**Product**
A hybrid container straddle carrier: a machine that drives over a container, lifts it, carries it and stacks it. It has a driver's cab at the front and is prepared for automatic driving.

**Who needs it**
Container terminals that want one machine between quay, stack and truck, with less fuel per move.

**Work to do**
- Lift 40 t under the spreader: 20 and 40 ft containers to ISO 668, with corner fittings to ISO 1161.
- Stack containers 2,896 mm high three high.
- Travel laden at 25 km/h; hoist at 18 m/min laden and 25 m/min empty.
- Correct a misplaced approach by 300 mm sideways or 5 degrees.
- Work 24 h between fuel stops.

**Limits from the yard**
- Rows stand 1.6 m apart, face to face; the carrier runs straight along them.
- Gates allow a machine height of 13.1 m.
- Outside turning radius: 11 m at most.
- Mass without load: 75 t at most. Paving takes 15 t a wheel, laden, as the average of all wheels.
- Traction voltage 650 V DC, as in the terminals' workshops.

**Use and safety**
- Outdoors round the clock, in rain and salt air.
- Bearings and tyres change without cutting or welding.
- A hanging container can't be released.
- No tipping in curves, at any lift.
- It senses obstacles at each corner and finds its position.
- Access to ISO 2867 and ISO 14122.

**Business**
- 150 machines a year.
- Factory cost aim: EUR 650,000.
- The maker is a heavy-vehicle builder with cutting, forming, machining, welding, painting and assembly, and regular suppliers of castings, forgings, mouldings, drives, hydraulics and electronics.

# The design

**What the yard and the load fix**

1. **Loads.** I plan for 66 t empty, so 106 t laden. Lifting gear is estimated at 8 t, which makes the hoisted weight 48 t, or 471 kN.

2. **Lift.** The spreader's underside rises to 9,200 mm. A hanging container's top lies 17.5 lower and its bottom at 6,286, which clears two containers (5,792) by 494 mm before springs and tyres sink under the load.

**A portal that fits between rows**

3. **Eight wheels, four a side.** They carry 106 / 8 = 13.3 t each. Six would carry 17.7 t, over the paving's 15 t.

4. **Frame.** Each side is a welded S355 box girder, 450 wide and 870 high, with two legs of 450 x 650 x 16 hollow section. The guide rails stand 3,500 apart, which leaves 531 mm each side of a centred container. A frame on the leg heads joins the sides and carries hoist, power units and cab.

**Wheels that steer, spring and drive**

5. **Wheel arms.** Each wheel hangs on a one-sided arm inboard of the tyre. Its vertical stem stands over the wheel's centre, so the wheel load doesn't bend it. Braking does: 25 kNm / 0.75 m = 33 kN at the ground, times 2.14 m up to the lower bush, is 71 kNm. The stem, 180 mm with a 35 mm wall, then bears about 145 MPa. It turns and slides in two bronze bushes. A rubber spring of 1.6 kN/mm carries the load, with 80 mm of bump and 40 of rebound.

6. **All wheels steer, the rear ones opposite to the front.** With the inside end wheel at 46 degrees, the outer guard runs at about 10.0 m. With the rear four fixed and the same angle, it would run at 13.8 m.

7. **One steering cylinder a side, with a crank and rods.** Eight cylinders would each need a valve and a sensor, against the cost aim. The 150/75 cylinder pulls 265 kN at 200 bar; on a 270 mm arm that is 72 kNm. At crank angles of -45, 0 and 21 degrees it gives 43, 72 and 68 kNm. Turning on the spot laden is estimated at 37, 52 and 64, still to be tested.

8. **Four driven wheels.** Motor torque of 480 Nm times 20 is 9.6 kNm a wheel, so four push with 51 kN before losses. Rolling at an assumed 2% needs 21 kN. Four more drives would add cost without need.

9. **Motors on the girders.** A motor is 860 long. Laid inboard of the arm it would end 921 mm from the machine's middle, inside the container's 1,219. So it stands upright on a plate that overhangs the girder. A 4:3 spur gearbox leads the turn 420 mm along, to over the wheel; without it the drive shaft would lean 28 degrees, and its joints allow 10. A 15:1 reducer in the wheel follows.

**Power within 75 t**

10. **Small battery, small engine.** A 77 kW generator set is meant to cover the average, still to be tested, and a 30 kWh battery (400 A at 650 V, 260 kW) the peaks. Ten times that battery, with the 0.95 t generator set left out, would weigh 14 t and bring the machine to 78 t. A sealed cell of the left girder holds 520 l of fuel: at 77 kW and 0.25 l/kWh, 27 h.

**Lifting level**

11. **One gearbox, two drums, four ropes.** Four separate winches would have to be kept level by control; drums on one shaft turn together. Two 90 kW motors at 590 Nm through 50:1, on 440 mm drums with two falls, lift 536 kN before losses, against 471. At their rated 90 kW that is 20 m/min; at 2,200 rpm it is 30. Gearbox and sheaves may eat most of that margin, and the motors' 1,200 Nm peak is the reserve. Each brake holds 2 kNm x 50 = 100 kNm, where the load needs 52.

12. **Two lifting beams** slide on the leg rails with polyamide shoes. On each, a carriage shifts 350 mm either way. Opposed shifts slew the spreader by 6 degrees. Each cylinder pulls 118 kN; dry pads need 227 x 0.4 = 91.

**A spreader for 20 and 40 ft**

13. **Two sliding beams side by side.** In line, each could be only 3,001 long when drawn in, and at 40 ft its tail would have left the 5,500 mm centre frame. Side by side they are 5,600 long and keep 2,283 in it. A 250 x 550 x 20 section bears 196 kN x 3.39 m = 664 kNm at about 170 MPa. Each cylinder pushes with 23 kN; friction is to be tested.

14. **Locks.** Four forged twistlocks in 42CrMo4 are turned by 250 Nm hydraulic actuators. A valve gives them oil only while both landing pins at that end are pressed in, and a hanging container leaves the pins free.

**Cab, covers and ways up**

15. The cab hangs on four rubber mounts from the roof platform, left of the sliding beam that passes it at full lift. Covers are 2 mm stainless 304, left unpainted; salt air may stain it. Laser scanners look out of all four corner guards, and an antenna stands on a mast.

**How 150 a year are made**

- Structure: plates, sawn sections and bars, welded. At this volume I avoid casting patterns and use one piece in several places; the bolster bar serves spreader, hangers and leg heads.
- Webs and flanges: butt-welded from lengths that suit our 3,000 mm cutting table.
- Pins, hubs and bushes: turned. Bearing bores that must line up are finished after welding.
- Twistlocks and wheel spindles: drop-forged, 600 a year each.
- Covers: cut and folded. Flaps and cab lining: die-cut.
- Bought: tyres, rims, reducers, motors, gearboxes, sheaves, cylinders, generator set, battery, inverters, glass.

**Cables and hoses**

- The travel motors' cables run down two legs in trays.
- Hoses and bus reach the lifting beam along a folding two-link arm, then cross to the spreader in a bow that takes up the side shift.
- An energy chain at each end follows the sliding beam.

**Assembly**

1. Weld and paint side frames, arms, top frame, beams and spreader.
2. Fit the transfer gearboxes, travel motors and drive shafts; press in bushes; raise each arm into its sleeve with its spring, and cap it.
3. Fit wheels, steering and guards.
4. Stand both sides at the track; lower in the lifting gear.
5. Equip the top frame on trestles, with cab and covers.
6. Set it on the leg heads; shim, bolt and dowel it.
7. Hang the service arm, reeve the ropes, connect, fill and test.

In service, pads and shoes unbolt, bushes press out, and four hatches open to the gangways.

**Check against the brief**

- 40 t, 20 and 40 ft: sized for static load; hoisting shock and weld fatigue are still to be worked out, load test to come.
- Three high: met, with about 400 mm to spare once springs (31 mm) and tyres (some 60) have sunk.
- 25 km/h: 30 by gearing; to be tested laden.
- Hoisting at 18 and 25 m/min: 20 and 30 calculated; to be tested.
- 300 mm or 5 degrees: met, 350 or 6, up to 8,900 of lift; setting down the third container needs about 8,800 with springs and tyres sunk.
- 24 h: not shown for sure. The suction pipe leaves some 13 l in the tank, which makes 26 h, and 0.25 l/kWh is assumed; the engine's consumption curve must settle it.
- Less fuel per move: not shown; it must be worked out over a duty cycle, then measured.
- Row gap: met. The outermost grab rail is 2,512 from the middle, 307 short of the next row.
- Height: met standing, 13,080. Only 20 mm are left and the springs can rebound 40, so a bounce in a gate can miss the limit: the travel control needs a speed limit for gates, to be proved by test.
- Turning radius: met by geometry, about 10.2 m at the walkway's front corner.
- Mass and wheel load: met on the planned mass, 66 t and 13.3 t; to be weighed.
- 650 V: met; battery, generator set and inverters are all for 650 V DC.
- Weather: to be tested. The covers' bare 304 may stain: against salt air they need 316L or paint.
- Changing bearings and tyres: met, as bolts, nuts, circlips and press fits hold them, though for a stem's bushes the machine must be raised by about 0.9 m.
- No release while hanging: the circuit is laid out for it; to be tested.
- Tipping: to be tested. Estimated limits are 0.29 g, and 0.22 g at high lift; speed control, which isn't in the model yet, must hold 0.15 and 0.10 g.
- Corner sensing and position: equipment fitted; automatic driving to be tested.
- Access: missed in places. The height limit leaves roof-platform rails of 1,022 mm instead of 1,100, no rail runs along the covers, and the drums beyond the rails are uncovered. Before release the roof rails need a top bar that folds up to 1,100 and blocks travel while it is up, each cover a rail 1,100 above the service floor, and the drums a bolted cover. Still to be worked out are the bar's hinges, latch and travel switch, how the drums' cover lets out the ropes, which wander along the grooves, and where the cover rails' posts stand: 2 mm sheet can't carry them, and the gangway has only 359 mm free between cover and rope duct. That width is a miss too, as ISO 14122-2 asks for at least 500: duct or cover must move.
- Cost: not costed; a priced parts list must be set against the EUR 650,000. Four drives, two steering cylinders, shared pieces and welded stock sections serve it.

Two more points stay open. Steering has little reserve at its ends, 68 kNm against an estimated 64 at 21 degrees; if the laden test shows more, it needs a larger cylinder, with pins and rods to match.

The other is the cab: at full lift and full side shift the sliding beam passes the cab's window by about 26 mm before play, and only an interlock keeps it from slewing into the cab. Before release the top frame needs a solid stop, fit for the hoist's pull, that lets the front carriage no more than 50 mm toward the cab above 8,900 of lift. Even with the rear carriage 350 the other way, the beam's edge then lies 206 mm left of the middle and the window 346, which leaves 140 before play. Still to be worked out are the stop's section and its seat on the top frame: a carriage that stands too far over would rise against it from below, with up to 536 x 1,200 / 590 = 1,090 kN at the motors' peak. The model still lacks this stop, as well as the roof rails' folding top bar, the rails along the covers, the drums' cover and the gangways' full width.

design.py (build123d, millimetres) builds the pieces and their assembly, and ends with product, the parts list, where each made piece names the folder of its shop programs. Part 1 of 8:

FILE: design.py
"""Eight-wheeled hybrid container straddle carrier, three high, 40 t, front cab. x forward, y to the left, z up."""

import math
from contextlib import contextmanager
from functools import cache

from build123d import *


def ring_of(count, pcd, first=0):
    """Points evenly spaced on a pitch circle."""
    return [(pcd / 2 * math.cos(a), pcd / 2 * math.sin(a)) for a in (math.radians(first + 360 * k / count) for k in range(count))]


def box_corners(x0, y0, x1, y1):
    return [(x0, y0), (x1, y0), (x1, y1), (x0, y1)]


def corners(x, y):
    return [(a * x, b * y) for a in (-1, 1) for b in (-1, 1)]


NIPPLE, GREASE_HOLE, BUSH_HOLE = 8, 6, 5  # DIN 71412 grease nipples, M8 x 1
FIT = 0.2  # on the diameter of a cut hole that a tube or boss is welded into; the welder dresses it to a root gap of up to 1

# Wheels and track
TRACK = 4522
INNER_X, END_X = 1750, 3850  # steering axes, from the middle
TYRE_D, TYRE_W, RIM_D = 1500, 440, 635  # 16.00R25 on a 25 inch rim
AXLE_Z = TYRE_D / 2
WHEEL_PCD, WHEEL_BOLTS, WHEEL_PILOT, RIM_DISC_T = 480, 12, 300, 16

# Side frame; y counts inboard from the line of the wheels
FRAME_LOW, FRAME_TOP = 2150, 3020
FLANGE_W, FLANGE_T, WEB_T = 450, 20, 15  # plate thicknesses
WEB_H = FRAME_TOP - FRAME_LOW - 2 * FLANGE_T
WEB_SEAM, FLANGE_SEAM = 1450, 1300  # butt welds, as the laser's table is 3000 long
BULKHEADS, BULKHEAD_T = (1200, 2480, 3260, 3600), 10
TANK, FILLER_AT, FUEL_PUMP_AT = (2000, BULKHEADS[-1]), (3510, -90), (3440, 100)  # 520 l of fuel in the left frame's rear end
RUB_H, RUB_T, RUB_Z = 180, 25, (2415, 2765)
STEP_X, STEP_L, STEP_H, STEP_BARS = -465, 620, 165, (-220, 220)
POCKET_L, POCKET_T = 640, 4  # a pocket from web to web behind each step keeps water out of the girder
LIMBER_R, DRAIN_D, MIDDLE_DRAINS, END_DRAINS = 35, 25, corners(700, 160), ((1950, -160), (3650, -160))  # every dry cell drains through the bottom flange
TANK_PLUG, TANK_PLUG_AT = (22, 1.5), (3440, 0)  # M22 x 1.5
RUB_END, RUB_GAP = 3830, 335
SLEEVE_D, SLEEVE_T, SLEEVE_L, RING_T = 400, 16, 1280, 30
HOUSING_D, BUSH_D, BUSH_L, BUSH_RIM, BUSH_RIM_T = 260, 210, 120, 235, 12
BOX_END, BOX_LOW, BOX_TOP, BOX_W, BOX_T, BOX_END_T = 4950, 2000, 2950, 360, 8, 20
BOX_START = END_X + math.sqrt((SLEEVE_D / 2) ** 2 - (BOX_W / 2 - BOX_T) ** 2)  # a side's edge stands on the sleeve, which leaves a V for the weld
BOX_LAND = 10  # the end plate stands proud, which leaves room for its weld
BOX_HOLES, BOX_HOLE_L, BOX_HOLE_H, LUG_X = ((4210, 2235), (4210, 2735)), 285, 190, 4680
GUARD_LOW, GUARD_DEEP, GUARD_CORNER, GUARD_T, GUARD_BACK_T, POST_W = 650, 180, 70, 4, 12, 200
GUARD_BOLTS = [(y, z) for y in (-60, 60) for z in (2185, 2665)]
FIRST_STEP, STEP_RISE, TOE_HOLD_W, TOE_HOLD_H = 550, 400, 168, 150  # ISO 2867; the driver climbs the left front guard from a stirrup
GUARD_STEPS, GUARD_RAIL_ZS = range(FIRST_STEP + STEP_RISE, BOX_TOP, STEP_RISE), (1330, 2150)  # sills of the toe holds, and the feet of the grab rails on both sides
STIRRUP_X = 155
SCANNER_Z, SCANNER_EARS, SCAN_SLIT = 1195, ((-40, -115), (40, -115)), (1190, 1250)  # the guard is open all round at the height of the beam

# Legs
LEG_X, LEG_W, LEG_D, LEG_T = 2870, 450, 650, 16
CLEAR_W = 3500  # between the guide rails
GUIDE_W, GUIDE_D, GUIDE_LOW, GUIDE_L = 200, 60, 840, 4850
GUIDE_FOOT_SLOTS, GUIDE_RIB_X = [(x, z) for x in (-50, 50) for z in (220, 620)], 130
LEG_IN = CLEAR_W / 2 + GUIDE_D
LEG_Y = LEG_IN + LEG_D / 2
FOOT_IN = TRACK / 2 - LEG_IN
FOOT_TOP, FOOT_CAP_T, FOOT_WIDE, FOOT_NARROW, FOOT_CORE = 4320, 20, 515, 250, 400  # half widths
APRON_LOW, CHEEK_LOW, FOOT_H = 1540, 1960, FOOT_TOP - FRAME_TOP
FLANK_LOW, FLANK_TOP = FOOT_CORE - 10, (LEG_W - LEG_T) / 2  # a flank leads a wall of the leg down to a bulkhead
FACE_LEAN = FOOT_IN - LEG_D + LEG_T + SLEEVE_D / 2  # the face leads the leg's outer wall down to the web
LEG_LOW, LEG_TOP = FOOT_TOP + FOOT_CAP_T, 11840
LEG_L = 6000  # the saw's longest length; the head is butt-welded on
HEAD_LOW, HEAD_PAD_T, HEAD_FLANGE_T = 11070, 30, 20
SHIM_T = 4  # chosen from 1 to 9 at assembly, to suit the booms, rails and leg heads as measured

# Wheel arm; y counts inboard from the steering axis
ARM_TOP, ARM_RISE = 1660, 100  # the inner wheels' arms stand higher by ARM_RISE
ARM_HALF, ARM_FACE, ARM_BACK, ARM_NOSE, ARM_LOW, ARM_THROAT = 210, 240, 480, -170, 540, 1530
HUB_PLATE_T, CHEEK_T, LEVER_T = 30, 20, 40
STEM_D, STEM_T, THRUST_D, THRUST_T, SPRING_H, SPRING_D = 180, 35, 290, 20, 210, 330
# The stem stands in a boss, which fills lever and throat; all four seams are bevel welds, dressed flush. Full braking, 53 kNm, puts 66 MPa on them
BOSS_D, BOSS_LOW_D, BOSS_H, BOSS_BEVEL = 320, 260, 110, 15
BUMP, REBOUND, BUMP_TUBE_D, BUSH_RECESS = 80, 40, 200, 105
GREASE_Z, WIPER_D, WIPER_T = RING_T / 2, 195, 10  # a nipple feeds each bush through sleeve, ring and housing; the lower one's grease runs on to the thrust ring
SLEEVE_LOW = ARM_TOP + THRUST_T + SPRING_H
HOSE_HOLE, HOSE_DROP, HOSE_X, BRAKE_PORT = 24, 65, 170, 185  # the brake hose's way out of the stem
STEM_TOP = SLEEVE_LOW + SLEEVE_L + BUSH_RIM_T + REBOUND
CAP_D, CAP_T, CAP_PCD, CAP_BOLTS = 380, 25, 145, 4
MUD_R, MUD_T, MUD_W, MUD_TAIL, MUD_SHORT = 795, 4, 460, 80, 40
FLAP_H, FLAP_T, FLAP_RIVETS = 420, 8, (-150, 150)

# Hubs; sizes along the axle count outboard from the arm's face
HUB_FLANGE_AT, HUB_FLANGE_D, HUB_FLANGE_T = 300, 540, 30
SPINDLE_D, SPINDLE_T, SPINDLE_PILOT, SPINDLE_PCD, SPINDLE_BOLTS = 300, 30, 150, 245, 6
BIG_BEARING, BIG_BEARING_AT = (120, 215, 61.5), 130  # ISO 355 32224
SMALL_BEARING, SMALL_BEARING_AT = (100, 180, 49), 281  # ISO 355 32220
CUP_TIGHT = 0.04  # seats N7
HUB_SEAL, SPLINE_MODULE, SPLINE_TEETH, SPLINE_END = (180, 16), 5, 52, 166  # bore and width of the seal; the spline that carries the brake discs
HUB_START, HUB_END, HUB_NOSE_D, HUB_CAP_PCD, HUB_CAP_BOLTS, HUB_CAP_T = 105, 400, 270, 240, 4, 12
BRAKE_SEAL, BRAKE_SEAL_AT, HUB_COLLAR_D, FACED = (340, 20), 228, 320, 0.5  # the brake's seal runs on the hub; the flange is faced after welding
NUT_THREAD, NUT_D, NUT_H = 90, 130, 36  # M90 x 2
REDUCER_TAIL_D, NECK_Y, NECK_D, NECK_TOP = 240, 330, 90, 1790
REDUCER_BOLTS = [(s * 170 * math.cos(math.radians(a)), 170 * math.sin(math.radians(a))) for a in (-20, 15, 50) for s in (-1, 1)]
TRAVEL_RATIO = 15  # in the wheel; 20 with the first stage under the motor

# Travel motor and drive shaft
MOTOR_X, MOTOR_Y, MOTOR_D, MOTOR_H, MOTOR_SQUARE, MOTOR_FLANGE_T, MOTOR_PLATE_T = 2215, 305, 410, 860, 400, 22, 25
MOTOR_BOLTS = [(x, y) for x in (-170, 170) for y in (-170, 170)]
SHAFT_TOP, SHAFT_LOW, CUP_REACH = 2760, 1900, 100  # centres of the drive shaft's joints
# The transfer gearbox is the drive's first stage, 24 to 32 teeth: it slows the shaft to 1600 rpm and sets it over the wheel, where its joints run at 4 to 9 degrees
TRANSFER_GEARS, TRANSFER_W, TRANSFER_H, TRANSFER_FACES, TRANSFER_COLLAR = (120, 160, 120, 160), 158, 156, (-138, -74), (120, 30)  # pitch circles, module 5
TRANSFER_XS = [(TRANSFER_GEARS[0] - d) / 2 - sum(TRANSFER_GEARS[:k]) for k, d in enumerate(TRANSFER_GEARS)]
TRANSFER_L, TRANSFER_BELLY, TRANSFER_BOLTS = -TRANSFER_XS[-1], 178, [(x, y) for x in (-250, -450) for y in (-45, 45)]
CUP_SPLINE, CUP_GRIP, CUP_FLAT, CUP_SCREW_Z = (8, 52, 60, 10), 45, 42, 20  # ISO 14 splines: count, root, tip, width; 72 MPa at the motor's peak
JOINT_HEAD_D, JOINT_PCD, JOINT_BALL_D, JOINT_BALLS = 84, 80, 22, 6  # balls in the cup's tracks carry the torque

# Steering linkage
BALL_D, BALL_H, BALL_THREAD, SOCKET_REACH, JAM_NUT_H = 90, 60, 36, 82, 18  # ball joints with M36 x 3 threads
ROD_D = 70  # a track rod buckles at 430 kN; with a wheel blocked the cylinder puts 310 on it
INNER_BALL, END_BALL = (100, 450), (50, 230)  # on the wheel arms
CRANK_Y, CRANK_T, PIVOT_D, PIVOT_FOOT_D, CRANK_HUB_D, CRANK_HUB_H, CRANK_BUSH_D = 120, 50, 160, 250, 230, 370, 175
STEER_PAD_T, STEER_PAD_X = 50, 1330
CRANK_BALLS = {1: (-40, 260), -1: (-90, -250)}  # to the leading and the trailing wheel
CRANK_Z = ARM_TOP + ARM_RISE - CRANK_T
RAM_ARM, RAM_LEAD, RAM_Z, RAM_EYE, RAM_PIN = 270, -15, 1985, 80, 80
# The ends of the cylinder's stroke are the steering stops: just past the crank's range, and well short of the end levers' dead centre
RAM_SHUT, RAM_STROKE, RAM_OUT = 1010, 300, {1: 105, -1: 190}  # pin to pin when shut; how far the right and the left one stand out, straight ahead
RAM_BARREL_L, RAM_STOP_TUBE_D = 700, 95
PISTON_L, CYLINDER_FLOOR, CYLINDER_GLAND = 50, 30, 60  # of all oil cylinders
CLEVIS_T, CLEVIS_GAP, CLEVIS_R, CLEVIS_REACH, RAM_POST = 25, RAM_EYE + 2, 80, 90, (200, 130)  # each eye lies between two plates, on a plain pin at 90 MPa
CLEVIS_ZS, CLEVIS_GRIP = (RAM_Z - CLEVIS_GAP / 2 - CLEVIS_T, RAM_Z + CLEVIS_GAP / 2), CLEVIS_GAP + 2 * CLEVIS_T
PIN_FLANGE_D, PIN_FLANGE_T, PIN_BOLTS = 145, 10, ring_of(6, 120, -90)[:2]  # two bolts keep a pin from turning and from falling out
RAM_BORE, RAM_ROD = 150, 75  # 265 kN gives 43, 72 and 68 kNm at -45, 0 and 21 degrees of the crank; four laden wheels need 37, 52 and 64 to turn on the spot
PIVOT_CAP_D, PIVOT_CAP_T, PIVOT_BOLTS, CRANK_WASHER_T = 210, 15, ((-40, 0), (40, 0)), 10
CRANK_RANGE = (-45, 21)  # end wheels 46 and 28 degrees, inner wheels 24 and 12

# Units on the side frames
POWER_PACK_X, POWER_PACK_FEET, VALVE_BOX_FEET = 1000, corners(200, 180), corners(60, 60)
CABINET_W, CABINET_H, CABINET_D, CABINET_Z, CABINET_EARS = 730, 500, 230, 1790, corners(390, 180)
TRAY_W, TRAY_H, TRAY_T, TRAY_STRAPS = 160, 80, 4, range(5700, 10300, 900)
FOOT_T = 10  # the bolted base of bought units

# Top frame
TOP_LOW, TOP_HIGH = 11165, 11765
TOP_H, TOP_Z = TOP_HIGH - TOP_LOW, (TOP_LOW + TOP_HIGH) / 2
CROSS_W, LONG_W, LONG_Y, MIDDLE_HALF = 250, 200, 800, 1400
CROSS_X = LEG_X + LEG_W / 2 + HEAD_PAD_T + SHIM_T + HEAD_FLANGE_T  # inner face of a cross beam
OUTSIDE = LEG_IN + LEG_D
# Cornering puts 360 kNm on a leg head, 91 kN on a bolt; the faces are blasted and left bare, so that each bolt holds 123 kN, and four dowels back them
HEAD_ROWS, DOWEL_D, DOWEL_L = (45, 735), 30, 60
HEAD_BOLTS = [(y, z) for y in (-290, -230, -80, 80, 230, 290) for z in HEAD_ROWS]
HEAD_DOWELS = [(s * y, z) for s, z in zip((1, -1), HEAD_ROWS) for y in (0, 155)]
OUTRIGGERS, DECK_Z, DECK_T, DECK_END, DECK_IN, EDGE_W, EDGE_H = (-2280, -760, 760, 2280), 11390, 10, 2450, 1490, 60, 240
DECK_TOP = DECK_Z + DECK_T
OUTRIGGER_W, OUTRIGGER_H, KNEE_L, KNEE_H, KNEE_T, TIE_T = 120, 200, 450, 550, 10, 12  # knees and ties lead an outrigger's 10 kNm into the long beams' flanges
FLOOR_T, FLOOR_L, REAR_FLOOR_L, FLOOR_HALF, GANGWAY_W = 5, 2980, 2340, 740, 560  # service floor on the long beams, and a gangway along each cover
FLOOR_BAR, FLOOR_RIBS = (10, 80), (-1520, 1520, 2625, 2970)  # flat bars on edge under the floor and the gangways' free edges
END_SCREEN_X, END_SCREEN_H, END_SCREEN_IN, CROSS_RAIL_YS = 2250, 1100, 830, (-690, 70)  # screens close the gangways' ends, and two rails the floor's
# The front ropes pass the gangways in ducts, and their sheaves turn under hoods
DUCT_T, DUCT_STAND_X, DUCT_LAP, SHEAVE_HOOD_W, SHEAVE_HOOD_H, SHEAVE_HOOD_BOLTS = 3, 530, 15, 190, 580, corners(45, 125)
DUCT_W, DUCT_H, DUCT_L, DUCT_Y, DUCT_Z, DUCT_ENDS = 300, 150, 1770, 1050, 12217, {-1: 12320, 1: 11960}  # levels at the stand, and at the rear and the front screen
GANGWAYS = ((LONG_W / 2, OUTRIGGERS[2] - OUTRIGGER_W / 2 - KNEE_T), (OUTRIGGERS[2] + OUTRIGGER_W / 2 + KNEE_T, OUTRIGGERS[3] - OUTRIGGER_W / 2 - KNEE_T))
HATCH_L, HATCH_H, HATCH_Z, HATCH_LAP = 1780, 810, 465, 35  # four service hatches face the gangways
HATCH_SCREWS = [(x, s * (HATCH_H / 2 + 20)) for x in (-850, 0, 850) for s in (-1, 1)]
SEAM_BAY, SEAM_W, SEAM_LAP = {-1: 1, 1: 0}, 60, 5  # the panel whose front seam is covered by a strip
PANEL_FEET, PANEL_FOOT_BOLTS = (-1945, -585), [(x, z) for x in (-42, 42) for z in (25, 95, 165)]
HOOD_T, HOOD_IN, HOOD_LIP, HOOD_BOLT_Z = 2, 1560, 50, {-1: 11360, 1: 11220}
DRIP_X, DRIP_L, DRIP_W, DRIP_H, DRIP_END_H, DRIP_T, CLINCH_HOLE = -1930, 1800, 660, 190, 140, 3, 8.75  # the front end slopes at 45 degrees
HOOD_FEET, CABLE_WAYS = 0.6, {(-1, 1): (545, -1750, 90), (1, -1): (-380, 1640, 0), (1, 1): (380, 1640, 0)}
HOOD_SEAMS = {-1: (-2450, -2090, -460, 1060, 1560), 1: (-2400, -130, 2050)}  # right and left
HOOD_NOSE = (300, 540)  # the left cover runs forward at its foot: length, height
HOOD_SLANT = (330, 590)  # the seam ahead of the generator runs forward at its top: length, height
HOOD_LOW, HOOD_TOP = {-1: 11330, 1: 11120}, {-1: 12500, 1: 12380}
AIR_HOODS = ((-1756, 12140, 990), (-722, 12140, 990), (0, 12140, 240), (-1734, 11300, 990), (-744, 11300, 990), (0, 11300, 240))  # x, z, length
UNIT_Y = 1980  # middle line of what stands under the covers
GENSET_X, GENSET_FEET, RADIATOR_X, RADIATOR_FEET, STARTER_X, STARTER_FEET = -750, corners(1100, 330), -2230, corners(130, 330), 1050, corners(200, 310)
BATTERY_X, BATTERY_FEET, INVERTER_X, INVERTER_FEET = -1550, corners(550, 360), [-600 + 240 * k for k in range(6)], ((0, -260), (0, 260))
CONTROL_X, CONTROL_FEET, SILENCER_Y, SILENCER_Z, SILENCER_END = 1400, corners(430, 100), -2250, 11070, -2080
SILENCER_BANDS, EAVES, ROOF_LAND = (-1940, -500, -280), {-1: 0, 1: 20}, 5
EXHAUST_AT, STOP_BOX_AT, PUMP_AT, CHOPPER_AT, CHOPPER_FEET = (560, SILENCER_Y), (2050, -1600), (-1990, -1650), (-1450, -420), corners(480, 220)
CHOPPER_WAY, LOAD_CAMERA = (-640, -420), (0, 11590)
COVER_BOLTS = [(x, z + 410) for x, z in corners(380, 380)]
MODULE_EARS, BOARD_HOLES, BOARD_W, BOARD_H = ((0, -70), (0, 70)), corners(45, 30), 100, 70
MODULES = {"plc": (-180, 630, 360, 110), "relay": (180, 630, 180, 110), "contactor": (-200, 390, 240, 150), "feeds": (20, 390, 160, 130),
           "converter": (-140, 150, 400, 140), "fuses": (220, 150, 200, 120)}  # place on the mounting plate, width and depth
BOARD_AT = (200, 390)

# Hoist
ROPE_D, SHEAVE_D, SHEAVE_W, SHEAVE_PIN, FORK_T, FORK_H = 22, 440, 80, 60, 20, 255
FORK_GAP, SHIM_RING_T = SHEAVE_W + 4, 1.5  # shim rings, chosen at assembly, fill what welding leaves beside the bearing and under the circlip
FORK_GRIP = FORK_GAP + 2 * FORK_T + 2 * SHIM_RING_T
SADDLE_Y, SADDLE_L, SADDLE_T = 1500, 480, 40  # a saddle leads the forks' pull to the lifting beam's webs, at 55 MPa under the rated load, and its end meets the buffers
DRUM_X, DRUM_Z, DRUM_D, DRUM_IN, DRUM_OUT, DRUM_FLANGE_D, DRUM_FLANGE_T = -3185, 12130, 440, 680, 1680, 540, 30
HOIST_MOTOR_X, HOIST_RATIO, GEARBOX_HALF, BRAKE_L, BED_T = -3785, 50, 400, 200, 30
OUTPUT_D, DRUM_HUB_D, DRUM_HUB_L, STUB_D, ROTOR_END_D, STAND_PAD_T = 160, 250, 240, 90, 70, 50
BRAKE_HUB_D, BRAKE_HUB_L = 100, 110  # a brake disc's hub on the motor's key
COUPLING_D, COUPLING_T, COUPLING_PILOT, COUPLING_BOLTS = 510, 25, 340, ring_of(8, 470, 22.5)
SPIGOT_D, SPIGOT_H, JOURNAL_L, ENCODER_HEX, ENCODER_SOCKET, ENCODER_PILOT = 450, 5, 84, 10, 15, (10.2, 22)
GUARD_BAR, GUARD_R, GUARD_EAR, BEAM_GUARDS, CARRIER_GUARDS, TOP_GUARDS = 16, 257, 20, (-35, -145), (90,), (45,)  # bars keep the ropes in the sheaves
SHELL_D, SHELL_T, GROOVES, GROOVE_PITCH, GROOVES_AT = 400, 20, 16, 24, (812, 1266)  # the front and the rear rope; 12.6 turns lift, 2.5 stay on
CLAMP_BACK, CLAMP_ROPE, CLAMP_H, CLAMP_ANGLES = 38, 24, 36, (-35, 0, 35)
GEARBOX_FEET = [(x, y) for x in (-3070, -3520, -4060) for y in (-440, 440)]
HOIST_BOLTS, STAND_Y, STAND_BOLTS, BEARING_BOLTS = ring_of(4, 560, 45), 1695, ((-200, 70), (200, 70)), ring_of(8, 230)
SHEAVE_Y, TOP_SHEAVE_Z, CARRIER_Y = 1390, 11690, 1060
LIVE_Y, DEAD_Y = SHEAVE_Y - SHEAVE_D / 2, SHEAVE_Y + SHEAVE_D / 2  # the two falls at a corner
ANCHOR_Z, ANCHOR_T, ANCHOR_DROP, SHELF_W, SHELF_NOSE = 11400, 40, 20, 160, 70
LOCK_Z, LIFT_LOW, LIFT_HIGH = 4400, 500, 9200  # underside of the spreader: as drawn, lowest, highest
CAB_ZONE, OVERHOIST, SWITCH_X, SWITCH_RAIL_T, SWITCH_H, SWITCH_EARS = 8900, 9215, LEG_X - 165, 12, 25, ((0, -60), (0, 60))  # lifts at which two switches on a leg see the beam
# A beam that passes the first switch faster than 100 mm/s trips the brakes, which stop it in 200 from full speed; at the second, the final limit, they need 25.
BUFFER_LIFT = 9290  # the buffers are met here and are solid 30 higher, 25 short of the cab's floor at any length of the booms

# Spreader, ISO 668 lock centres
LOCK_X, LOCK_Y, TELESCOPE, SHIFT, SLEW = 11985 / 2, 2259 / 2, (11985 - 5852) / 2, 350, 6
SPREADER_LOW, SPREADER_TOP, SPREADER_HALF, SPREADER_IN, SPREADER_SEAM, PLATE_T = 4460, 5170, 2750, 302.5, 1480, 15
BOOM_W, BOOM_H, BOOM_T, BOOM_L, BOOM_Y, BOOM_LOW = 250, 550, 20, 5600, 155, 4560
PAD_W, PAD_L, PAD_BASE, PAD_H, PAD_X, PAD_BOLTS = 294, 270, 30, 80, (900, 2600), ((-70, 0), (70, 0))  # web and post back a pad's lips; bolts end 10 or more under its face, which may wear 5
REACH_Z, REACH_BASE, REACH_EYE, REACH_L = 4740, -2670, 4200, 3720  # telescoping cylinder
END_W, END_H, END_HALF, END_FLOOR_T = 150, 290, 1209, 20
BOOM_END = LOCK_X + END_W / 2
CHAIN_Y, CHAIN_H, CHAIN_END_L, CHAIN_FIXED, CHAIN_LOOP = -510, 44, 100, 2200, 1880  # the energy chain runs outside web and junction box
CHAIN_FEED_X, CHAIN_FEED_Y = 2480, -350  # its hoses and lead come down beside the web, and cross to its fixed end under the way of tow arm and stay
TROUGH_X, TROUGH_L, TROUGH_W, TROUGH_H, TROUGH_Z, TROUGH_BRACKETS = 480, 1820, 100, 40, 4560, (560, 1300, 2160)
TOW_X, TOW_Z, TOW_W, TOW_POST, TOW_STAY_X = 4100, 4860, 40, 60, 5000
TOW_END = LOCK_X - END_W / 2 - PLATE_T - TOW_POST
LID_SLOT = 800  # where hoses and leads enter the end beam
HANGER_END, LANDING_PIN, LANDING_T = 230, (50, -62), 5
LOCK_FLOAT, LOCK_SPIGOT, FLOAT_RING, FLOAT_Z = 6, 60, (74, 110, 30), 55  # a lock floats each way in its rubber ring: bore, outside, height
HANGER_Z, HANGER_T, KING_D, JUNCTION_X, JUNCTION_EARS = 5240, 50, 100, 1300, ((0, -190), (0, 190))
LOCK_D, LOCK_THREAD, LOCK_HEAD, LOCK_NECK, LOCK_BUSH_H, LOCK_SOCKET, ACTUATOR_FEET = 50, 48, (104, 56), 46, 85, 22, ((-55, -55), (55, 55))  # ISO 1161 corner hole 124.5 x 63.5
LOCK_TIP, SOCKET_DEEP, SOCKET_PILOT, LOCK_FLANGE_D, LOCK_NIPPLE_Z = 103, 24, (22.5, 30), 104, 47
# An oblong neck holds the corner hole within 4 of the lock's axis; a lock that lands beside its hole bears through it on the end beam's floor
GUIDE_NECK, NECK_PLAY, NECK_SHANK = (116, 61), 0.5, 40
LANDING_STROKE = 10  # a lifted container sinks 12.5 onto the locks' heads, and so leaves the landing pins free
ACTUATOR_H, ACTUATOR_DEEP, LOCK_VALVE_Y = 28, 95, -560  # the actuators lie sunk in the end beam, to pass under the cab
SPREADER_VALVE_X, SPREADER_VALVE_FEET = 2050, corners(150, 100)
STOP_X, STOP_HOLE, STOP_LIFT, STOP_FEET = 670, 40, 50, ((0, -75), (0, 75))
STOP_XS = {"length lock": STOP_X, "20 ft lock": STOP_X - TELESCOPE}  # both enter the one hole in a boom's unloaded tail
TUNNEL_H, POST_L = BOOM_H + 2 * PAD_BASE + SHIM_T + 1, 300
# At 40 ft and 40 t a boom presses its mouth pad with 615 kN and its tail pad with 403 kN: three bars under each bear 58 and 38 kNm at 125 and 150 MPa
BOLSTER_W, BOLSTER_H, BOLSTER_PITCH, MOUTH_PITCH, COLLAR_L = 100, 60, 140, 120, 130  # a socket reaches the pads' bolts between the bolsters
SPREADER_DECK = BOOM_LOW - PAD_BASE + TUNNEL_H + PLATE_T

# Lifting beams
# Each end of the spreader hangs on two bolts, which take its roll as push and pull: 38 MPa under the rated load, 96 cornering at 0.2 g.
# The king pin only guides it, and its nut, which stands clear, catches it if a bolt fails
HANGER_GAP, HANGER_BOLT_Y, HANGER_BOLT_D, HANGER_THREAD, HANGER_SWING = 2, 220, 70, 64, 28
SLIDE_WASHER_D, SLIDE_WASHER_T, BALL_WASHER_D, BALL_WASHER_H, HANGER_NUT_D, HANGER_NUT_H = 140, 20, 120, 46, 100, 40
CARRIAGE_Z, CARRIAGE_HALF, CARRIAGE_FLOOR_T, CARRIAGE_TOP_T = HANGER_Z + HANGER_T + HANGER_GAP, 350, 50, 25
REST_PAD_W, REST_PAD_H, PIN_HEAD_H = 50, 25, 15  # with slack ropes the beam sinks 5 onto two pads, clear of the pins' heads
PAD_KEEPER, PAD_KEEPER_BOLTS = (250, 50, 15), ((-100, 0), (100, 0))  # steel bars at both ends of a pad take the sliding force off its bolts
CARRIAGE_PAD_Y = (PAD_KEEPER[1] + PAD_L) / 2 + 1
BEAM_LOW = CARRIAGE_Z + CARRIAGE_FLOOR_T + REST_PAD_H + 5
BEAM_TOP = BEAM_LOW + BOOM_W
CARRIAGE_TOP, BEAM_SHEAVE_Z = BEAM_TOP + PAD_BASE + CARRIAGE_TOP_T, BEAM_TOP + SADDLE_T + FORK_H
SHOE_L, SHOE_W, SHOE_H, SHOE_PLATE_T, SHOE_Z, SHOE_BOLTS = 400, 260, 75, 20, BEAM_LOW - 18, ((-70, -150), (70, -150), (-70, -50), (70, -50))
SHOE_PLAY, KEEPER_T, KEEPER_H = 3, 20, 50
SHOE_PLATE_HALF, SHOE_PLATE_LOW, SHOE_PLATE_TOP = SHOE_W / 2 + 1 + KEEPER_T, SHOE_Z - SHOE_L / 2 - 10, BEAM_TOP
SWITCH_ZS = [SHOE_PLATE_TOP + lift - LOCK_Z for lift in (CAB_ZONE, OVERHOIST)]
BUFFER_D, BUFFER_H, BUFFER_X = 70, 60, 50
RAIL_STOP_H, RAIL_STOP_D, RAIL_STOP_BOLTS = 250, 130, corners(55, 85)  # the hoist's peak pull puts 55 kN on a bolt
RAIL_STOP_Z = BEAM_TOP + SADDLE_T + BUFFER_LIFT - LOCK_Z + BUFFER_H + RAIL_STOP_H / 2
BEAM_HALF = CLEAR_W / 2 - SHOE_PLAY - PAD_BASE - SHIM_T - SHOE_PLATE_T
SHIFT_Z, SHIFT_BASE, SHIFT_EYE, EYE_W, SHIFT_PIN, SHIFT_BORE = CARRIAGE_TOP + 82, -1080, 250, 50, 50, 100

# Service arm: pivots on the right rear leg, at the elbow and on the front lifting beam
ARM_ROOT, ARM_ELBOW, ARM_TIP, LINK_W, LINK_H, LINK_Y, LINK_BUSH_D = (-2250, 5390), (456, 9330), (2600, 5450), 60, 100, -1832, 40
LINK_BRACKET_T = 40  # the pins stand free in the brackets, and hold the arm upright against side wind
EYE_GRIP = LINK_W + 1 + LINK_BRACKET_T
HOSE_CLAMPS = {"upper link": (700, 2400, 4250), "lower link": (500, 1400)}
ROOT_LOOP_Z, TIP_LOOP_Z, TIP_LOOP_W, TIP_LOOP_IN = 4600, 5150, 290, 170  # the hoses hang in a loop under each end of the arm, at the tip inboard of the links
BEAM_HOSE_X, BEAM_HOSE_END, HOSE_BOW_Y = 2690, -670, -1100  # they run along the lifting beam, and from there in a bow that takes up the side shift

# Cab: places on its walls are x and the height over its floor; its inside outline runs anticlockwise from the floor's rear edge
CAB_X, CAB_Z, CAB_H, CAB_WAIST, CAB_R = 4700, 9673, 2224, 1770, 210
CAB_FLOOR_HALF, CAB_WAIST_HALF, CAB_ROOF_HALF = 800, 1045, 700
CAB = [(CAB_X + x, z) for x, z in ((-CAB_FLOOR_HALF, 0), (CAB_FLOOR_HALF, 0), (CAB_WAIST_HALF, CAB_WAIST), (CAB_ROOF_HALF, CAB_H), (-CAB_ROOF_HALF, CAB_H), (-CAB_WAIST_HALF, CAB_WAIST))]
CAB_LEFT, CAB_RIGHT_LOW, CAB_RIGHT_TOP = 1680, 370, 200  # 1480 wide at the roof, for the laser's table
CAB_SEAM, CAB_END_L = 1450, 1680  # butt welds across the pillars and under the roof, for the laser's table
CAB_T, CAB_FLOOR_T, GLASS_T, FLOOR_GLASS_T, GLASS_LAP = 3, 10, 6, 20, 25
CAB_TUBE, CAB_TUBE_T, HOOP_GAP, CAB_POSTS, TRANSOM_Z, BEARER_W = 60, 4, 1, (4310, 4830), 1650, 50
LINING_L, LINING_W, LINING_T = 440, 330, 12
WALL_LININGS = {-1: ((4210, 1905), (4650, 1905)), 1: ((4570, 1955), (4570, 300))}  # right and left
DOORWAY, DOOR_T, DOOR_LAP, DOOR_GAP, DOOR_SEAL_T = ((4895, 145), (5450, 145), (5450, 1860), (5365, 2080), (4895, 2080)), 4, 25, 6, 9
DOOR_WINDOW, DOOR_BAR_Z, DOOR_BAR_H = ((4915, 0), (5405, 0), (5405, 650), (5345, 810), (4915, 810)), 1160, 120  # one window over the cross bar, and one under it
HINGE_X, HINGE_OFF, HINGE_ZS, LATCH_AT = 5491, 18, (820, 1750), (4945, DOOR_BAR_Z)
HINGE_FEET, STRAP_FEET, LATCH_FEET = ((45, -30), (45, 30)), ((-49, -12), (-49, 12)), ((-32, 0), (112, 0))
BEARER_XS, MOUNT_D, MOUNT_H, MOUNT_BORE = (4150, 4900), 80, 30, 32  # the cab hangs on four rubber mounts
SEAT_AT, SEAT_FEET, COLUMN_AT, COLUMN_FEET, CONSOLE_AT = (CAB_X, 1200), corners(170, 170), (CAB_X, 560), ((-90, 0), (90, 0)), (4200, 1100)
LAMPS, LAMP_EARS = [(CAB_X + s * 235, 2120) for s in (-1, 1)], ((-120, 0), (120, 0))
END_WIPER_AT, SIDE_WIPER_AT, WIPER_FEET, WIPER_SWEEP = (1635, -1000), (CAB_X, 1700), ((0, -70), (0, 70)), 25  # pivots, on their panels
CLIMATE_AT, CLIMATE_FEET, CLIMATE_DUCT, SKIN_FOOT_T = (295, -730), corners(150, 280), (260, 440), 5  # on the slope behind the roof
CAB_EYE_AT = (5230, 270)

# Platforms, rails and ladders
ROOF_Z, ROOF_BEAM_H, ROOF_BEAMS, ROOF_START, ROOF_END, TREAD_T = 11930, 120, (300, 1500, 2295), 2200, 5060, 8
ROOF_TOP = ROOF_Z + ROOF_BEAM_H + TREAD_T
CAB_BOLTS = [(x, y) for x in BEARER_XS for y in ROOF_BEAMS[:2]]
MAST_X, MAST_Y, MAST_H = (1670, 2330), -2000, 1500
CAMERA_Y, CAMERA_Z, CAMERA_ARM_L, CAMERA_AT = 1900, 10090, 980, (770, -45)  # one arm, on the left rear leg
OVERALL_H, RAIL_D, LONG_RAIL, SHORT_RAIL = 13080, 40, 2000, 620
RAIL_H, GUARD_RAIL_H = OVERALL_H - ROOF_TOP - RAIL_D / 2, 1100 - RAIL_D / 2  # on the roof platform, and elsewhere to ISO 14122-3
RAIL_HS = {LONG_RAIL: RAIL_H, SHORT_RAIL: GUARD_RAIL_H}
WALK_Z, WALK_START, WALK_END, WALK_BEAM, WALK_ROOT, BRACE = 9760, 3720, 5640, (40, 160, 5), LEG_X + 140, 540  # a beam laps each side of the leg, which leaves 650 to climb in
WALK_TOP, SCREEN_X, SCREEN_L, SCREEN_H, SCREEN_Y, SCREEN_BARS = WALK_Z + TREAD_T, 3760, 1840, 2050, OUTSIDE - RAIL_D / 2, (545, 1105)
PLATFORM_OUT, LANDING_END, LANDING_W, LANDING_IN, LANDING_TOP = 2425, 4425, BOX_W, 1850, LEG_LOW + 80 + TREAD_T
SCREEN_POSTS = (3990, 4950, 5200)
WELL, WELL_BEAM_X = (4240, 1760, 4860, 2500), 4900  # the roof ladder is climbed from the walkway, through an opening in the roof platform
TOE_H, TOE_T, TOE_GAP, GATE_Z, GATE_W, GATE_H = 100, 5, 10, 450, 640, 650
RESCUE_BOX_AT, RESCUE_BOX_FEET, LAMP_PLATE_T = (3990, 2415), ((-185, 0), (185, 0)), 12
LADDER_W, RUNG_PITCH, STILE_W, STILE_T, LEG_LADDER_X, ROOF_LADDER_X, LEG_LADDER_TOP = 440, 280, 50, 10, 3455, 4475, 10400
LADDER_Y, LADDER_HALF, LADDER_HEAD_H, LEG_RUNGS, STAY_RUNGS, CLEAT_Z = OUTSIDE - STILE_W / 2, LADDER_W / 2 + STILE_T, 500, 21, (4, 8, 12, 16), ROOF_Z + 25
LEG_STILE_W, LEG_RUNG_PITCH = 80, 282  # the walkway's beam passes between two rungs, and the stays end at the first stile: nothing lies behind a rung
LEG_LADDER_Y, HOOP_Z, STAIR_RAIL_AT, STAIR_BAR_Z = OUTSIDE - LEG_STILE_W / 2, 5250, (4900, PLATFORM_OUT - 35), 4720
LANDING_RAIL_XS, LANDING_RAIL_Y = (3120, 3785), LANDING_IN + 30  # two rails on the landing's inner edge

# Bent tubes: diameter, wall, centre-line radius and corner points
HOSE_HOOP = (30, 3, 70, (0, 0, 0), (0, 0, 150), (320, 0, 150), (320, 0, 0))
GRAB_RAIL = (30, 3, 60, (0, 0, 0), (0, 0, 130), (720, 0, 130), (720, 0, 0))
EXHAUST_PIPE = (80, 3, 200, (0, 0, 0), (-480, 0, 0), (-480, 0, 1180), (-680, 0, 1410))
HOIST_GUARD_Z, HOIST_GUARD_L, STRUT_YS = 11690, 920, (-1250, -450, 450, 1250)
HOIST_GUARD = (60, 4, 180, (0, -1650, 0), (-HOIST_GUARD_L, -1650, 0), (-HOIST_GUARD_L, 1650, 0), (0, 1650, 0))
STAIR_RAIL = (RAIL_D, 3, 100, (0, 0, 0), (0, 0, 700), (-760, 0, 2230), (-1140, 0, 2230), (-1140, 0, LANDING_TOP - BOX_TOP))
LADDER_HOOP = (30, 3, 80, (0, 0, 0), (LANDING_W + 15, 0, 0), (LANDING_W + 15, 0, 1150), (0, 0, 1150))
LADDER_HEAD = (30, 3, 80, (0, 0, 0), (0, 0, LADDER_HEAD_H), (LADDER_W + 30, 0, LADDER_HEAD_H), (LADDER_W + 30, 0, 0))
REAR_BAY, FRONT_BAY = ROOF_LADDER_X - LADDER_HALF - RAIL_D / 2 - SCREEN_X, ROOF_LADDER_X + LADDER_HALF + RAIL_D / 2 - SCREEN_X
REAR_SCREEN = (RAIL_D, 3, 100, (0, 0, 0), (0, 0, SCREEN_H), (REAR_BAY, 0, SCREEN_H), (REAR_BAY, 0, 0))
FRONT_SCREEN = (RAIL_D, 3, 100, (FRONT_BAY, 0, 0), (FRONT_BAY, 0, SCREEN_H), (SCREEN_L - 250, 0, SCREEN_H), (SCREEN_L, 0, SCREEN_H - 450), (SCREEN_L, 0, 0))
RAILS = {length: (RAIL_D, 3, 100, (0, 0, 0), (0, 0, high), (length, 0, high), (length, 0, 0)) for length, high in RAIL_HS.items()}

# Coped tubes: length to the axis of the tube that they meet, its diameter, and the depth of the cope
GUARD_STRUT, RAIL_POST = (HOIST_GUARD_L, HOIST_GUARD[0], 5), (RAIL_H - TREAD_T, RAIL_D, 9)

S355, C45, ALLOY, STAINLESS = "structural steel S355", "steel C45", "alloy steel 42CrMo4", "stainless steel 304"
BRONZE, NYLON, RUBBER = "phosphor bronze", "PA6", "rubber NR"
RED, ORANGE, YELLOW, DARK, BLACK = "#c4040f paint", "#dc3608 paint", "#e8cf10 paint", "#2c3238 paint", "#17191b paint"
GREY, PALE, TEAL, AMBER, ZINC, BRIGHT = "#9aa0a4 paint", "#d4d7dc paint", "#1f7f92 paint", "#e0600c paint", "zinc steel", "steel"
BRUSHED, CHROME = "stainless steel", "chrome"
STAND = (Align.CENTER, Align.CENTER, Align.MIN)
CUT = Mode.SUBTRACT
PIECES = {}


def name_of(make):
    return make.__name__.removeprefix("make_").replace("_", " ").capitalize()


def listed(**entry):
    def note(make):
        PIECES[name_of(make)] = entry if "bought" in entry else {"folder": make.__name__.removeprefix("make_"), **entry}
        return cache(make)
    return note


def made(material, finish, **more):
    return listed(material=material, finish=finish, **more)


def bought(title, finish, kg, material="steel", **more):
    return listed(bought=title, finish=finish, material=material, grams=kg * 1000, **more)


def thread(d, pitch, start, stop, male=False):
    return {"male": male, "d": d, "pitch": pitch, "from": list(start), "to": list(stop)}


def outline(*points):
    """Adds a polygon to the open sketch."""
    area = sum(a[0] * b[1] - a[1] * b[0] for a, b in zip(points, points[1:] + points[:1]))
    return Polygon(*(points if area > 0 else points[::-1]), align=None)


def field(x0, y0, x1, y1, radius=0, mode=Mode.ADD):
    """Adds a rectangle between two corners to the open sketch."""
    with Locations(((x0 + x1) / 2, (y0 + y1) / 2)):
        size = abs(x1 - x0), abs(y1 - y0)
        return RectangleRounded(*size, radius, mode=mode) if radius else Rectangle(*size, mode=mode)


def holes(d, *points):
    """Cuts round holes from the open sketch."""
    with Locations(*points):
        Circle(d / 2, mode=CUT)


def ovals(length, height, *points, turn=0):
    """Cuts round-ended openings from the open sketch."""
    with Locations(*points):
        SlotOverall(length, height, rotation=turn, mode=CUT)


def block(x0, x1, y0, y1, z0, z1, mode=Mode.ADD):
    """Adds a block between two corners to the open part."""
    with Locations(((x0 + x1) / 2, (y0 + y1) / 2, (z0 + z1) / 2)):
        return Box(abs(x1 - x0), abs(y1 - y0), abs(z1 - z0), mode=mode)


def bar(d, start, stop, mode=Mode.ADD):
    """Adds a round bar between two points to the open part; with mode=CUT it is a bore."""
    run = Vector(stop) - Vector(start)
    with Locations(Plane(Vector(start), z_dir=run).location):
        return Cylinder(d / 2, run.length, align=STAND, mode=mode)


def grease_way(d, z):
    """Cuts a nipple's thread and its way to the bore along x from the open round part."""
    bar(NIPPLE, (d / 2, 0, z), (d / 2 - 12, 0, z), CUT)  # M8 x 1
    bar(GREASE_HOLE, (d / 2, 0, z), (0, 0, z), CUT)


KEYS = {70: (20, 4.5), 160: (40, 9)}  # DIN 6885: width, and height over the shaft


def key(d, z, length, mode=Mode.ADD, way=1):
    """Adds the parallel key of a shaft along z to the open part; with mode=CUT it is the hub's keyway."""
    wide, high = KEYS[d]
    return block(0, way * (d / 2 + high + 0.4 * (mode == CUT)), -wide / 2, wide / 2, z, z + length, mode)


def splined_end(z, play=0, mode=Mode.ADD):
    """Adds the splined end of a shaft along z to the open part; with play and mode=CUT it is the hub's bore."""
    count, root, tip, wide = CUP_SPLINE
    extrude(Pos(0, 0, z) * straight_splines(count, root + play, tip + play, wide + play), CUP_GRIP, mode=mode)


def straight_splines(count, root, tip, wide):
    with BuildSketch() as section:
        with PolarLocations(tip / 2, count, 180 / count):
            Rectangle(tip / 2, wide)
        Circle(root / 2)
        Circle(tip / 2, mode=Mode.INTERSECT)
    return section.sketch


def turned(*steps):
    """The half section of a round piece, from (diameter, z) corners."""
    return Face(Wire.make_polygon([(d / 2, 0, z) for d, z in steps]))


def hollow_section(w, h, wall):
    """A rectangular hollow section with an outer corner radius of two walls."""
    with BuildSketch() as section:
        RectangleRounded(w, h, 2 * wall)
        RectangleRounded(w - 2 * wall, h - 2 * wall, wall, mode=CUT)
    return section.sketch


def tube_section(d, wall, plane=Plane.XY):
    with BuildSketch(plane) as section:
        Circle(d / 2)
        Circle(d / 2 - wall, mode=CUT)
    return section.sketch


def folded_section(t, radius, *points):
    """The section of a sheet of thickness t whose middle follows the points, bent to an inside radius."""
    with BuildSketch() as section:
        with BuildLine():
            FilletPolyline(*points, radius=radius + t / 2)
        trace(line_width=t)
    return section.sketch


def bent_tube(d, wall, radius, *points):
    """A tube along the points, bent to a centre-line radius."""
    with BuildPart() as tube:
        with BuildLine() as path:
            FilletPolyline(*points, radius=radius)
        sweep(tube_section(d, wall, Plane(points[0], z_dir=Vector(points[1]) - Vector(points[0]))), path.line)
    return tube.part


def coped_tube(reach, d, deep):
    """A rail tube along z, its end coped to a tube of diameter d that lies along x at z = reach."""
    with BuildPart() as tube:
        extrude(tube_section(RAIL_D, 3), reach - d / 2 + deep)
        bar(d, (-d, 0, reach), (d, 0, reach), CUT)
    return tube.part


HEXAGONS = {3: (5.5, 2), 6: (10, 4), 10: (16, 6.4), 12: (18, 7.5), 16: (24, 10), 20: (30, 12.5), 24: (36, 15)}  # ISO 4017: across flats, head height


def hex_bolt(d, length):
    with BuildPart() as bolt:
        with BuildSketch():
            RegularPolygon(HEXAGONS[d][0] / 2, 6, major_radius=False)
        extrude(amount=HEXAGONS[d][1])
        bar(d, (0, 0, 0), (0, 0, -length))
    return bolt.part


CIRCLIPS = {30: (28.6, 1.5, 1.6, 5), 50: (47, 2, 2.15, 6.9), 60: (57, 2, 2.15, 7.4)}  # DIN 471: groove, ring, slot, lug
PIN_PLAY, END_PLAY = 0.1, 0.5


def headed_pin(d, grip):
    """A pin with its head below z = 0 and a circlip groove past the grip."""
    groove, _, slot, _ = CIRCLIPS[d]
    shank, head, at = d - PIN_PLAY, d + 14, grip + END_PLAY
    with BuildPart() as pin:
        revolve(turned((0, -8), (head - 2, -8), (head, -7), (head, 0), (shank, 0), (shank, at + 8), (shank - 2, at + 9), (0, at + 9)), Axis.Z)
        revolve(turned((groove, at), (head, at), (head, at + slot), (groove, at + slot)), Axis.Z, mode=CUT)
    return pin.part


def circlip(d):
    groove, t, _, lug = CIRCLIPS[d]
    with BuildPart() as ring:
        with BuildSketch():
            Circle(groove / 2 + 0.8 * lug)
            Circle(groove / 2, mode=CUT)
            field(-d / 14, 0, d / 14, -d, mode=CUT)
        extrude(amount=t)
    return ring.part


def cylinder_barrel(bore, rod, length, pin, eye_w):
    """The barrel of an oil cylinder along x, its rear eye about z at the origin."""
    with BuildPart() as barrel:
        bar(bore + 18, (pin + 8, 0, 0), (length, 0, 0))
        block(0, pin + 8, -0.8 * pin, 0.8 * pin, -min(eye_w, bore) / 2, min(eye_w, bore) / 2)
        Cylinder(pin, eye_w)
        for x in (pin + 50, length - 40):  # oil ports
            bar(26, (x, 0, 0), (x, bore / 2 + 20, 0))
        bar(bore, (pin + CYLINDER_FLOOR, 0, 0), (length - CYLINDER_GLAND, 0, 0), CUT)
        bar(rod + 0.1, (length - CYLINDER_GLAND, 0, 0), (length, 0, 0), CUT)
        Cylinder(pin / 2 + 0.05, eye_w, mode=CUT)
    return barrel.part


def cylinder_rod(bore, rod, length, pin, eye_w):
    """Piston and rod along -x, the eye about z at the origin."""
    with BuildPart() as ram:
        bar(rod, (-length, 0, 0), (-pin - 4, 0, 0))
        bar(min(rod, eye_w - 4), (-pin - 4, 0, 0), (-0.7 * pin, 0, 0))
        bar(bore - 0.1, (-length, 0, 0), (PISTON_L - length, 0, 0))
        Cylinder(pin, eye_w)
        Cylinder(pin / 2 + 0.05, eye_w, mode=CUT)
    return ram.part


def taper_cup(bore, outside, width):
    """The outer ring of a tapered roller bearing, its back face at z = 0."""
    wall = outside - bore
    with BuildPart() as cup:
        revolve(turned((outside - 0.36 * wall, 0), (outside, 0), (outside, 0.8 * width), (outside - 0.1 * wall, 0.8 * width)), Axis.Z)
    return cup.part

def taper_cone(bore, outside, width):
    """The inner ring with its set of rollers, its back face at z = width."""
    wall = outside - bore
    with BuildPart() as cone:
        revolve(turned((bore, 3), (outside - 0.36 * wall + 0.325 * wall * 3 / width - 0.1, 3), (outside - 0.1 * wall - 0.1, 0.8 * width), (bore + 0.4 * wall, 0.9 * width), (bore + 0.4 * wall, width), (bore, width)), Axis.Z)
    return cone.part


# ---- Side frame: a welded box with four sleeves, two leg feet, end boxes and guards
@made(S355, RED)
def make_middle_flange():
    with BuildPart() as part:
        with BuildSketch():
            Rectangle(2 * FLANGE_SEAM, FLANGE_W)
            holes(DRAIN_D, *MIDDLE_DRAINS)
        extrude(amount=FLANGE_T)
    return part.part


@made(S355, RED)
def make_deck_flange():
    with BuildPart() as part:
        with BuildSketch():
            Rectangle(2 * FLANGE_SEAM, FLANGE_W)
            holes(10, *[(s * POWER_PACK_X + u, v) for s in (-1, 1) for u, v in POWER_PACK_FEET], *VALVE_BOX_FEET)  # M10 for the hydraulic units
        extrude(amount=FLANGE_T)
    return part.part


def end_flange(tank, bottom=False):
    with BuildPart() as part:
        with BuildSketch():
            field(FLANGE_SEAM, -FLANGE_W / 2, END_X, FLANGE_W / 2)
            holes(SLEEVE_D + FIT, (INNER_X, 0), (END_X, 0))
            if bottom:
                holes(DRAIN_D, *END_DRAINS)
                holes(TANK_PLUG[0], TANK_PLUG_AT)  # plugged under the tank, open elsewhere
            if tank:
                holes(60, FILLER_AT, FUEL_PUMP_AT)
                holes(10, *[(FUEL_PUMP_AT[0] + u, FUEL_PUMP_AT[1] + v) for u, v in VALVE_BOX_FEET])  # M10, set with sealant
        extrude(amount=FLANGE_T)
    return part.part


@made(S355, RED)
def make_end_flange():
    return end_flange(False)


@made(S355, RED)
def make_tank_flange():
    return end_flange(True)


@made(S355, RED)
def make_drained_flange():
    return end_flange(False, bottom=True)


@bought("drain plug DIN 910 M22 x 1.5 with a captive sealing ring", ZINC, 0.08, threads=[thread(*TANK_PLUG, (0, 0, 0), (0, 0, -14), True)])
def make_drain_plug():
    with BuildPart() as part:
        with BuildSketch():
            RegularPolygon(9.5, 6, major_radius=False)
        extrude(amount=12)
        revolve(turned((0, -14), (TANK_PLUG[0], -14), (TANK_PLUG[0], 0), (27, 0), (27, 4), (0, 4)), Axis.Z)
    return part.part


@made(S355, RED)
def make_tank_wall():
    with BuildPart() as part:  # welded tight all round
        block(-SLEEVE_D / 2, SLEEVE_D / 2, 0, WEB_H, 0, BULKHEAD_T)
    return part.part


@bought("weld-on filler neck DN 60 with strainer and vented cap", RED, 1.8)
def make_filler_neck():
    with BuildPart() as part:
        revolve(turned((60, 0), (80, 0), (80, 70), (100, 70), (100, 100), (0, 100), (0, 90), (60, 90)), Axis.Z)
    return part.part


@bought("diesel lift pump 24 V 100 W, 2 l/min at 3 bar, with gasket, suction pipe, level sender and water separator", RED, 5, "aluminium")
def make_fuel_pump():
    with BuildPart() as part:
        extrude(base_plate(160, 160, VALVE_BOX_FEET), FOOT_T)
        bar(100, (0, 0, FOOT_T), (0, 0, 140))
        bar(16, (0, 0, 0), (0, 0, -WEB_H))
    return part.part


@made(S355, RED)
def make_step_web():
    with BuildPart() as part:
        with BuildSketch():
            field(-WEB_SEAM, 0, WEB_SEAM, WEB_H)
            ovals(STEP_L, STEP_H, *[(STEP_X, z - FRAME_LOW - FLANGE_T) for z in RUB_Z])
        extrude(amount=WEB_T)
    return part.part


@made(S355, RED)
def make_step_pocket():
    half, floor = POCKET_L / 2, -(STEP_H + POCKET_T) / 2
    with BuildPart() as part:  # one of two halves; its floor is flush with the step's sill
        extrude(folded_section(POCKET_T, 2 * POCKET_T, (-half, 0), (-half, floor), (half, floor), (half, 0)), SLEEVE_D / 2, both=True)
    return part.part


@made(S355, RED)
def make_step_bar():
    with BuildPart() as part:
        Box(20, 12, STEP_H + 60)
    return part.part


@made(S355, RED)
def make_grab_rail():
    return bent_tube(*GRAB_RAIL)


@made(S355, RED)
def make_middle_web():
    with BuildPart() as part:
        block(-WEB_SEAM, WEB_SEAM, 0, WEB_H, 0, WEB_T)
    return part.part


@made(S355, RED)
def make_end_web():
    with BuildPart() as part:
        Box(END_X - WEB_SEAM, WEB_H, WEB_T, align=(Align.CENTER, Align.MIN, Align.MIN))
    return part.part


@made(S355, RED)
def make_bulkhead():
    with BuildPart() as part:
        with BuildSketch():
            field(-SLEEVE_D / 2, 0, SLEEVE_D / 2, WEB_H)
            ovals(420, 200, (0, WEB_H / 2), turn=90)  # vent and cable way
            holes(2 * LIMBER_R, *box_corners(-SLEEVE_D / 2, 0, SLEEVE_D / 2, WEB_H))  # water and fuel pass along the floor, air along the top
        extrude(amount=BULKHEAD_T)
    return part.part


@made(S355, RED)
def make_long_rub_rail():
    with BuildPart() as part:
        Box(RUB_T, RUB_H, RUB_END - STEP_X - RUB_GAP, align=STAND)
    return part.part


@made(S355, RED)
def make_short_rub_rail():
    with BuildPart() as part:
        Box(RUB_T, RUB_H, RUB_END + STEP_X - RUB_GAP, align=STAND)
    return part.part


@made(S355, RED)
def make_sleeve():
    with BuildPart() as part:
        extrude(tube_section(SLEEVE_D, SLEEVE_T), SLEEVE_L)
        for z in (BUSH_RECESS + GREASE_Z, SLEEVE_L - GREASE_Z):
            bar(NIPPLE, (0, 0, z), (SLEEVE_D, 0, z), CUT)  # M8 x 1
    return part.part


@made(S355, RED)
def make_sleeve_ring():
    with BuildPart() as part:
        with BuildSketch():
            Circle(SLEEVE_D / 2 - SLEEVE_T - FIT / 2)
            holes(HOUSING_D + FIT, (0, 0))
        extrude(amount=RING_T)
        bar(NIPPLE, (0, 0, GREASE_Z), (SLEEVE_D, 0, GREASE_Z), CUT)
    return part.part


def housing_section(stock=0):
    """The housing's half section, with stock a side for finishing its bore in line after welding."""
    bore = BUSH_D - 2 * stock
    return turned((BUSH_D + 2, 0), (HOUSING_D - 2, 0), (HOUSING_D, 1), (HOUSING_D, BUSH_L), (bore, BUSH_L), (bore, 1 + stock))


@made(S355, RED)
def make_bush_housing():
    with BuildPart() as part:
        revolve(housing_section(), Axis.Z)
        bar(NIPPLE, (0, 0, GREASE_Z), (HOUSING_D, 0, GREASE_Z), CUT)
    return part.part


def stem_bush(wiped):
    bore, seat, length = STEM_D + 0.5, BUSH_D + 0.1, BUSH_L - 10
    mouth = [(bore, WIPER_T - BUSH_RIM_T), (WIPER_D, WIPER_T - BUSH_RIM_T), (WIPER_D, 1 - BUSH_RIM_T), (WIPER_D + 2, -BUSH_RIM_T)] if wiped else [(bore, 1 - BUSH_RIM_T), (bore + 2, -BUSH_RIM_T)]
    groove = [(d, GREASE_Z + z) for d, z in ((seat, -3), (seat - 4, -3), (seat - 4, 3), (seat, 3))]
    with BuildPart() as part:
        revolve(turned(*mouth, (BUSH_RIM, -BUSH_RIM_T), (BUSH_RIM, 0), (seat, 0), *groove, (seat, length - 1), (seat - 2, length), (bore + 2, length), (bore, length - 1)), Axis.Z)
        for x, y in ring_of(9, BUSH_RIM):
            bar(BUSH_HOLE, (x / 2, y / 2, GREASE_Z), (x, y, GREASE_Z), CUT)
    return part.part


@made(BRONZE, "bronze")
def make_stem_bush():
    return stem_bush(False)


@made(BRONZE, "bronze")
def make_top_stem_bush():
    return stem_bush(True)


@bought("metal-cased wiper ring 180 x 195 x 10, NBR", "black rubber", 0.08, "rubber NBR")
def make_stem_wiper():
    with BuildPart() as part:
        revolve(turned((STEM_D + 4, 0), (WIPER_D, 0), (WIPER_D, WIPER_T - 2), (STEM_D + 5, WIPER_T - 2), (STEM_D, WIPER_T - 0.5), (STEM_D, WIPER_T - 4)), Axis.Z)
    return part.part


def leaning(run):
    """Length and lean of a square-cut plate that reaches from the side frame to a foot's cap."""
    lean = math.atan2(run, FOOT_H)
    return (FOOT_H - WEB_T * math.sin(lean)) / math.cos(lean), math.degrees(lean)


@made(S355, RED)
def make_foot_face():
    half = leaning(FACE_LEAN)[0] / 2
    with BuildPart() as part:
        with BuildSketch():
            outline((-FOOT_WIDE, -half), (FOOT_WIDE, -half), (FOOT_NARROW, half), (-FOOT_NARROW, half))
            ovals(200, 100, (0, 240 - half), turn=90)
        extrude(amount=WEB_T)
    return part.part


@made(S355, RED)
def make_foot_apron():
    half = [(390, APRON_LOW), (480, FRAME_LOW), (FOOT_CORE, FRAME_TOP), (FOOT_NARROW, FOOT_TOP)]
    with BuildPart() as part:
        with BuildSketch():
            outline(*[(x, z - FRAME_TOP) for x, z in half], *[(-x, z - FRAME_TOP) for x, z in half[::-1]])
        extrude(amount=WEB_T)
    return part.part


@made(S355, RED)
def make_foot_flank():
    half = leaning(FLANK_LOW - FLANK_TOP)[0] / 2
    with BuildPart() as part:
        with BuildSketch():
            outline((-SLEEVE_D / 2, -half), (FOOT_IN - WEB_T, -half), (FOOT_IN - WEB_T, half), (FACE_LEAN - SLEEVE_D / 2, half))
            ovals(620, 300, (120, 460 - half), turn=90)  # hand hole
        extrude(amount=WEB_T)
    return part.part


@made(S355, RED)
def make_foot_cheek():
    web, back = SLEEVE_D / 2 + WEB_T, FOOT_IN - WEB_T
    with BuildPart() as part:
        with BuildSketch():
            outline((web, FRAME_LOW + 30), (web + 30, FRAME_LOW + 30), (web + 30, FRAME_LOW - 30), (back - 40, CHEEK_LOW), (back, CHEEK_LOW), (back, FRAME_TOP), (web + 30, FRAME_TOP), (web + 30, FRAME_TOP - 70), (web, FRAME_TOP - 70))
        extrude(amount=WEB_T)
    return part.part


@made(S355, RED)
def make_foot_cap():
    with BuildPart() as part:
        with BuildSketch():
            field(-FOOT_NARROW, -FLANGE_W / 2, FOOT_NARROW, FOOT_IN)
            holes(200, (0, FOOT_IN - LEG_D / 2))  # vent
        extrude(amount=FOOT_CAP_T)
    return part.part


@made(S355, GREY)
def make_guide_foot():
    with BuildPart() as part:
        with BuildSketch():
            field(-210, 0, 210, APRON_LOW - GUIDE_LOW)
            ovals(70, 30, *GUIDE_FOOT_SLOTS, turn=90)  # slot welds to the rail
        extrude(amount=WEB_T)
    return part.part


@made(S355, GREY)
def make_guide_foot_rib():
    with BuildPart() as part:
        Box(10, 30, APRON_LOW - GUIDE_LOW - 100, align=STAND)
    return part.part


@made(S355, ORANGE)
def make_leg():
    with BuildPart() as part:
        extrude(hollow_section(LEG_W, LEG_D, LEG_T), LEG_L)
    return part.part


@made(S355, ORANGE)
def make_leg_head():
    with BuildPart() as part:
        extrude(hollow_section(LEG_W, LEG_D, LEG_T), LEG_TOP - LEG_LOW - LEG_L)
        for x, z in RAIL_STOP_BOLTS:
            high = RAIL_STOP_Z + z - LEG_LOW - LEG_L
            bar(20, (x, LEG_D / 2, high), (x, 0, high), CUT)  # M20
    return part.part
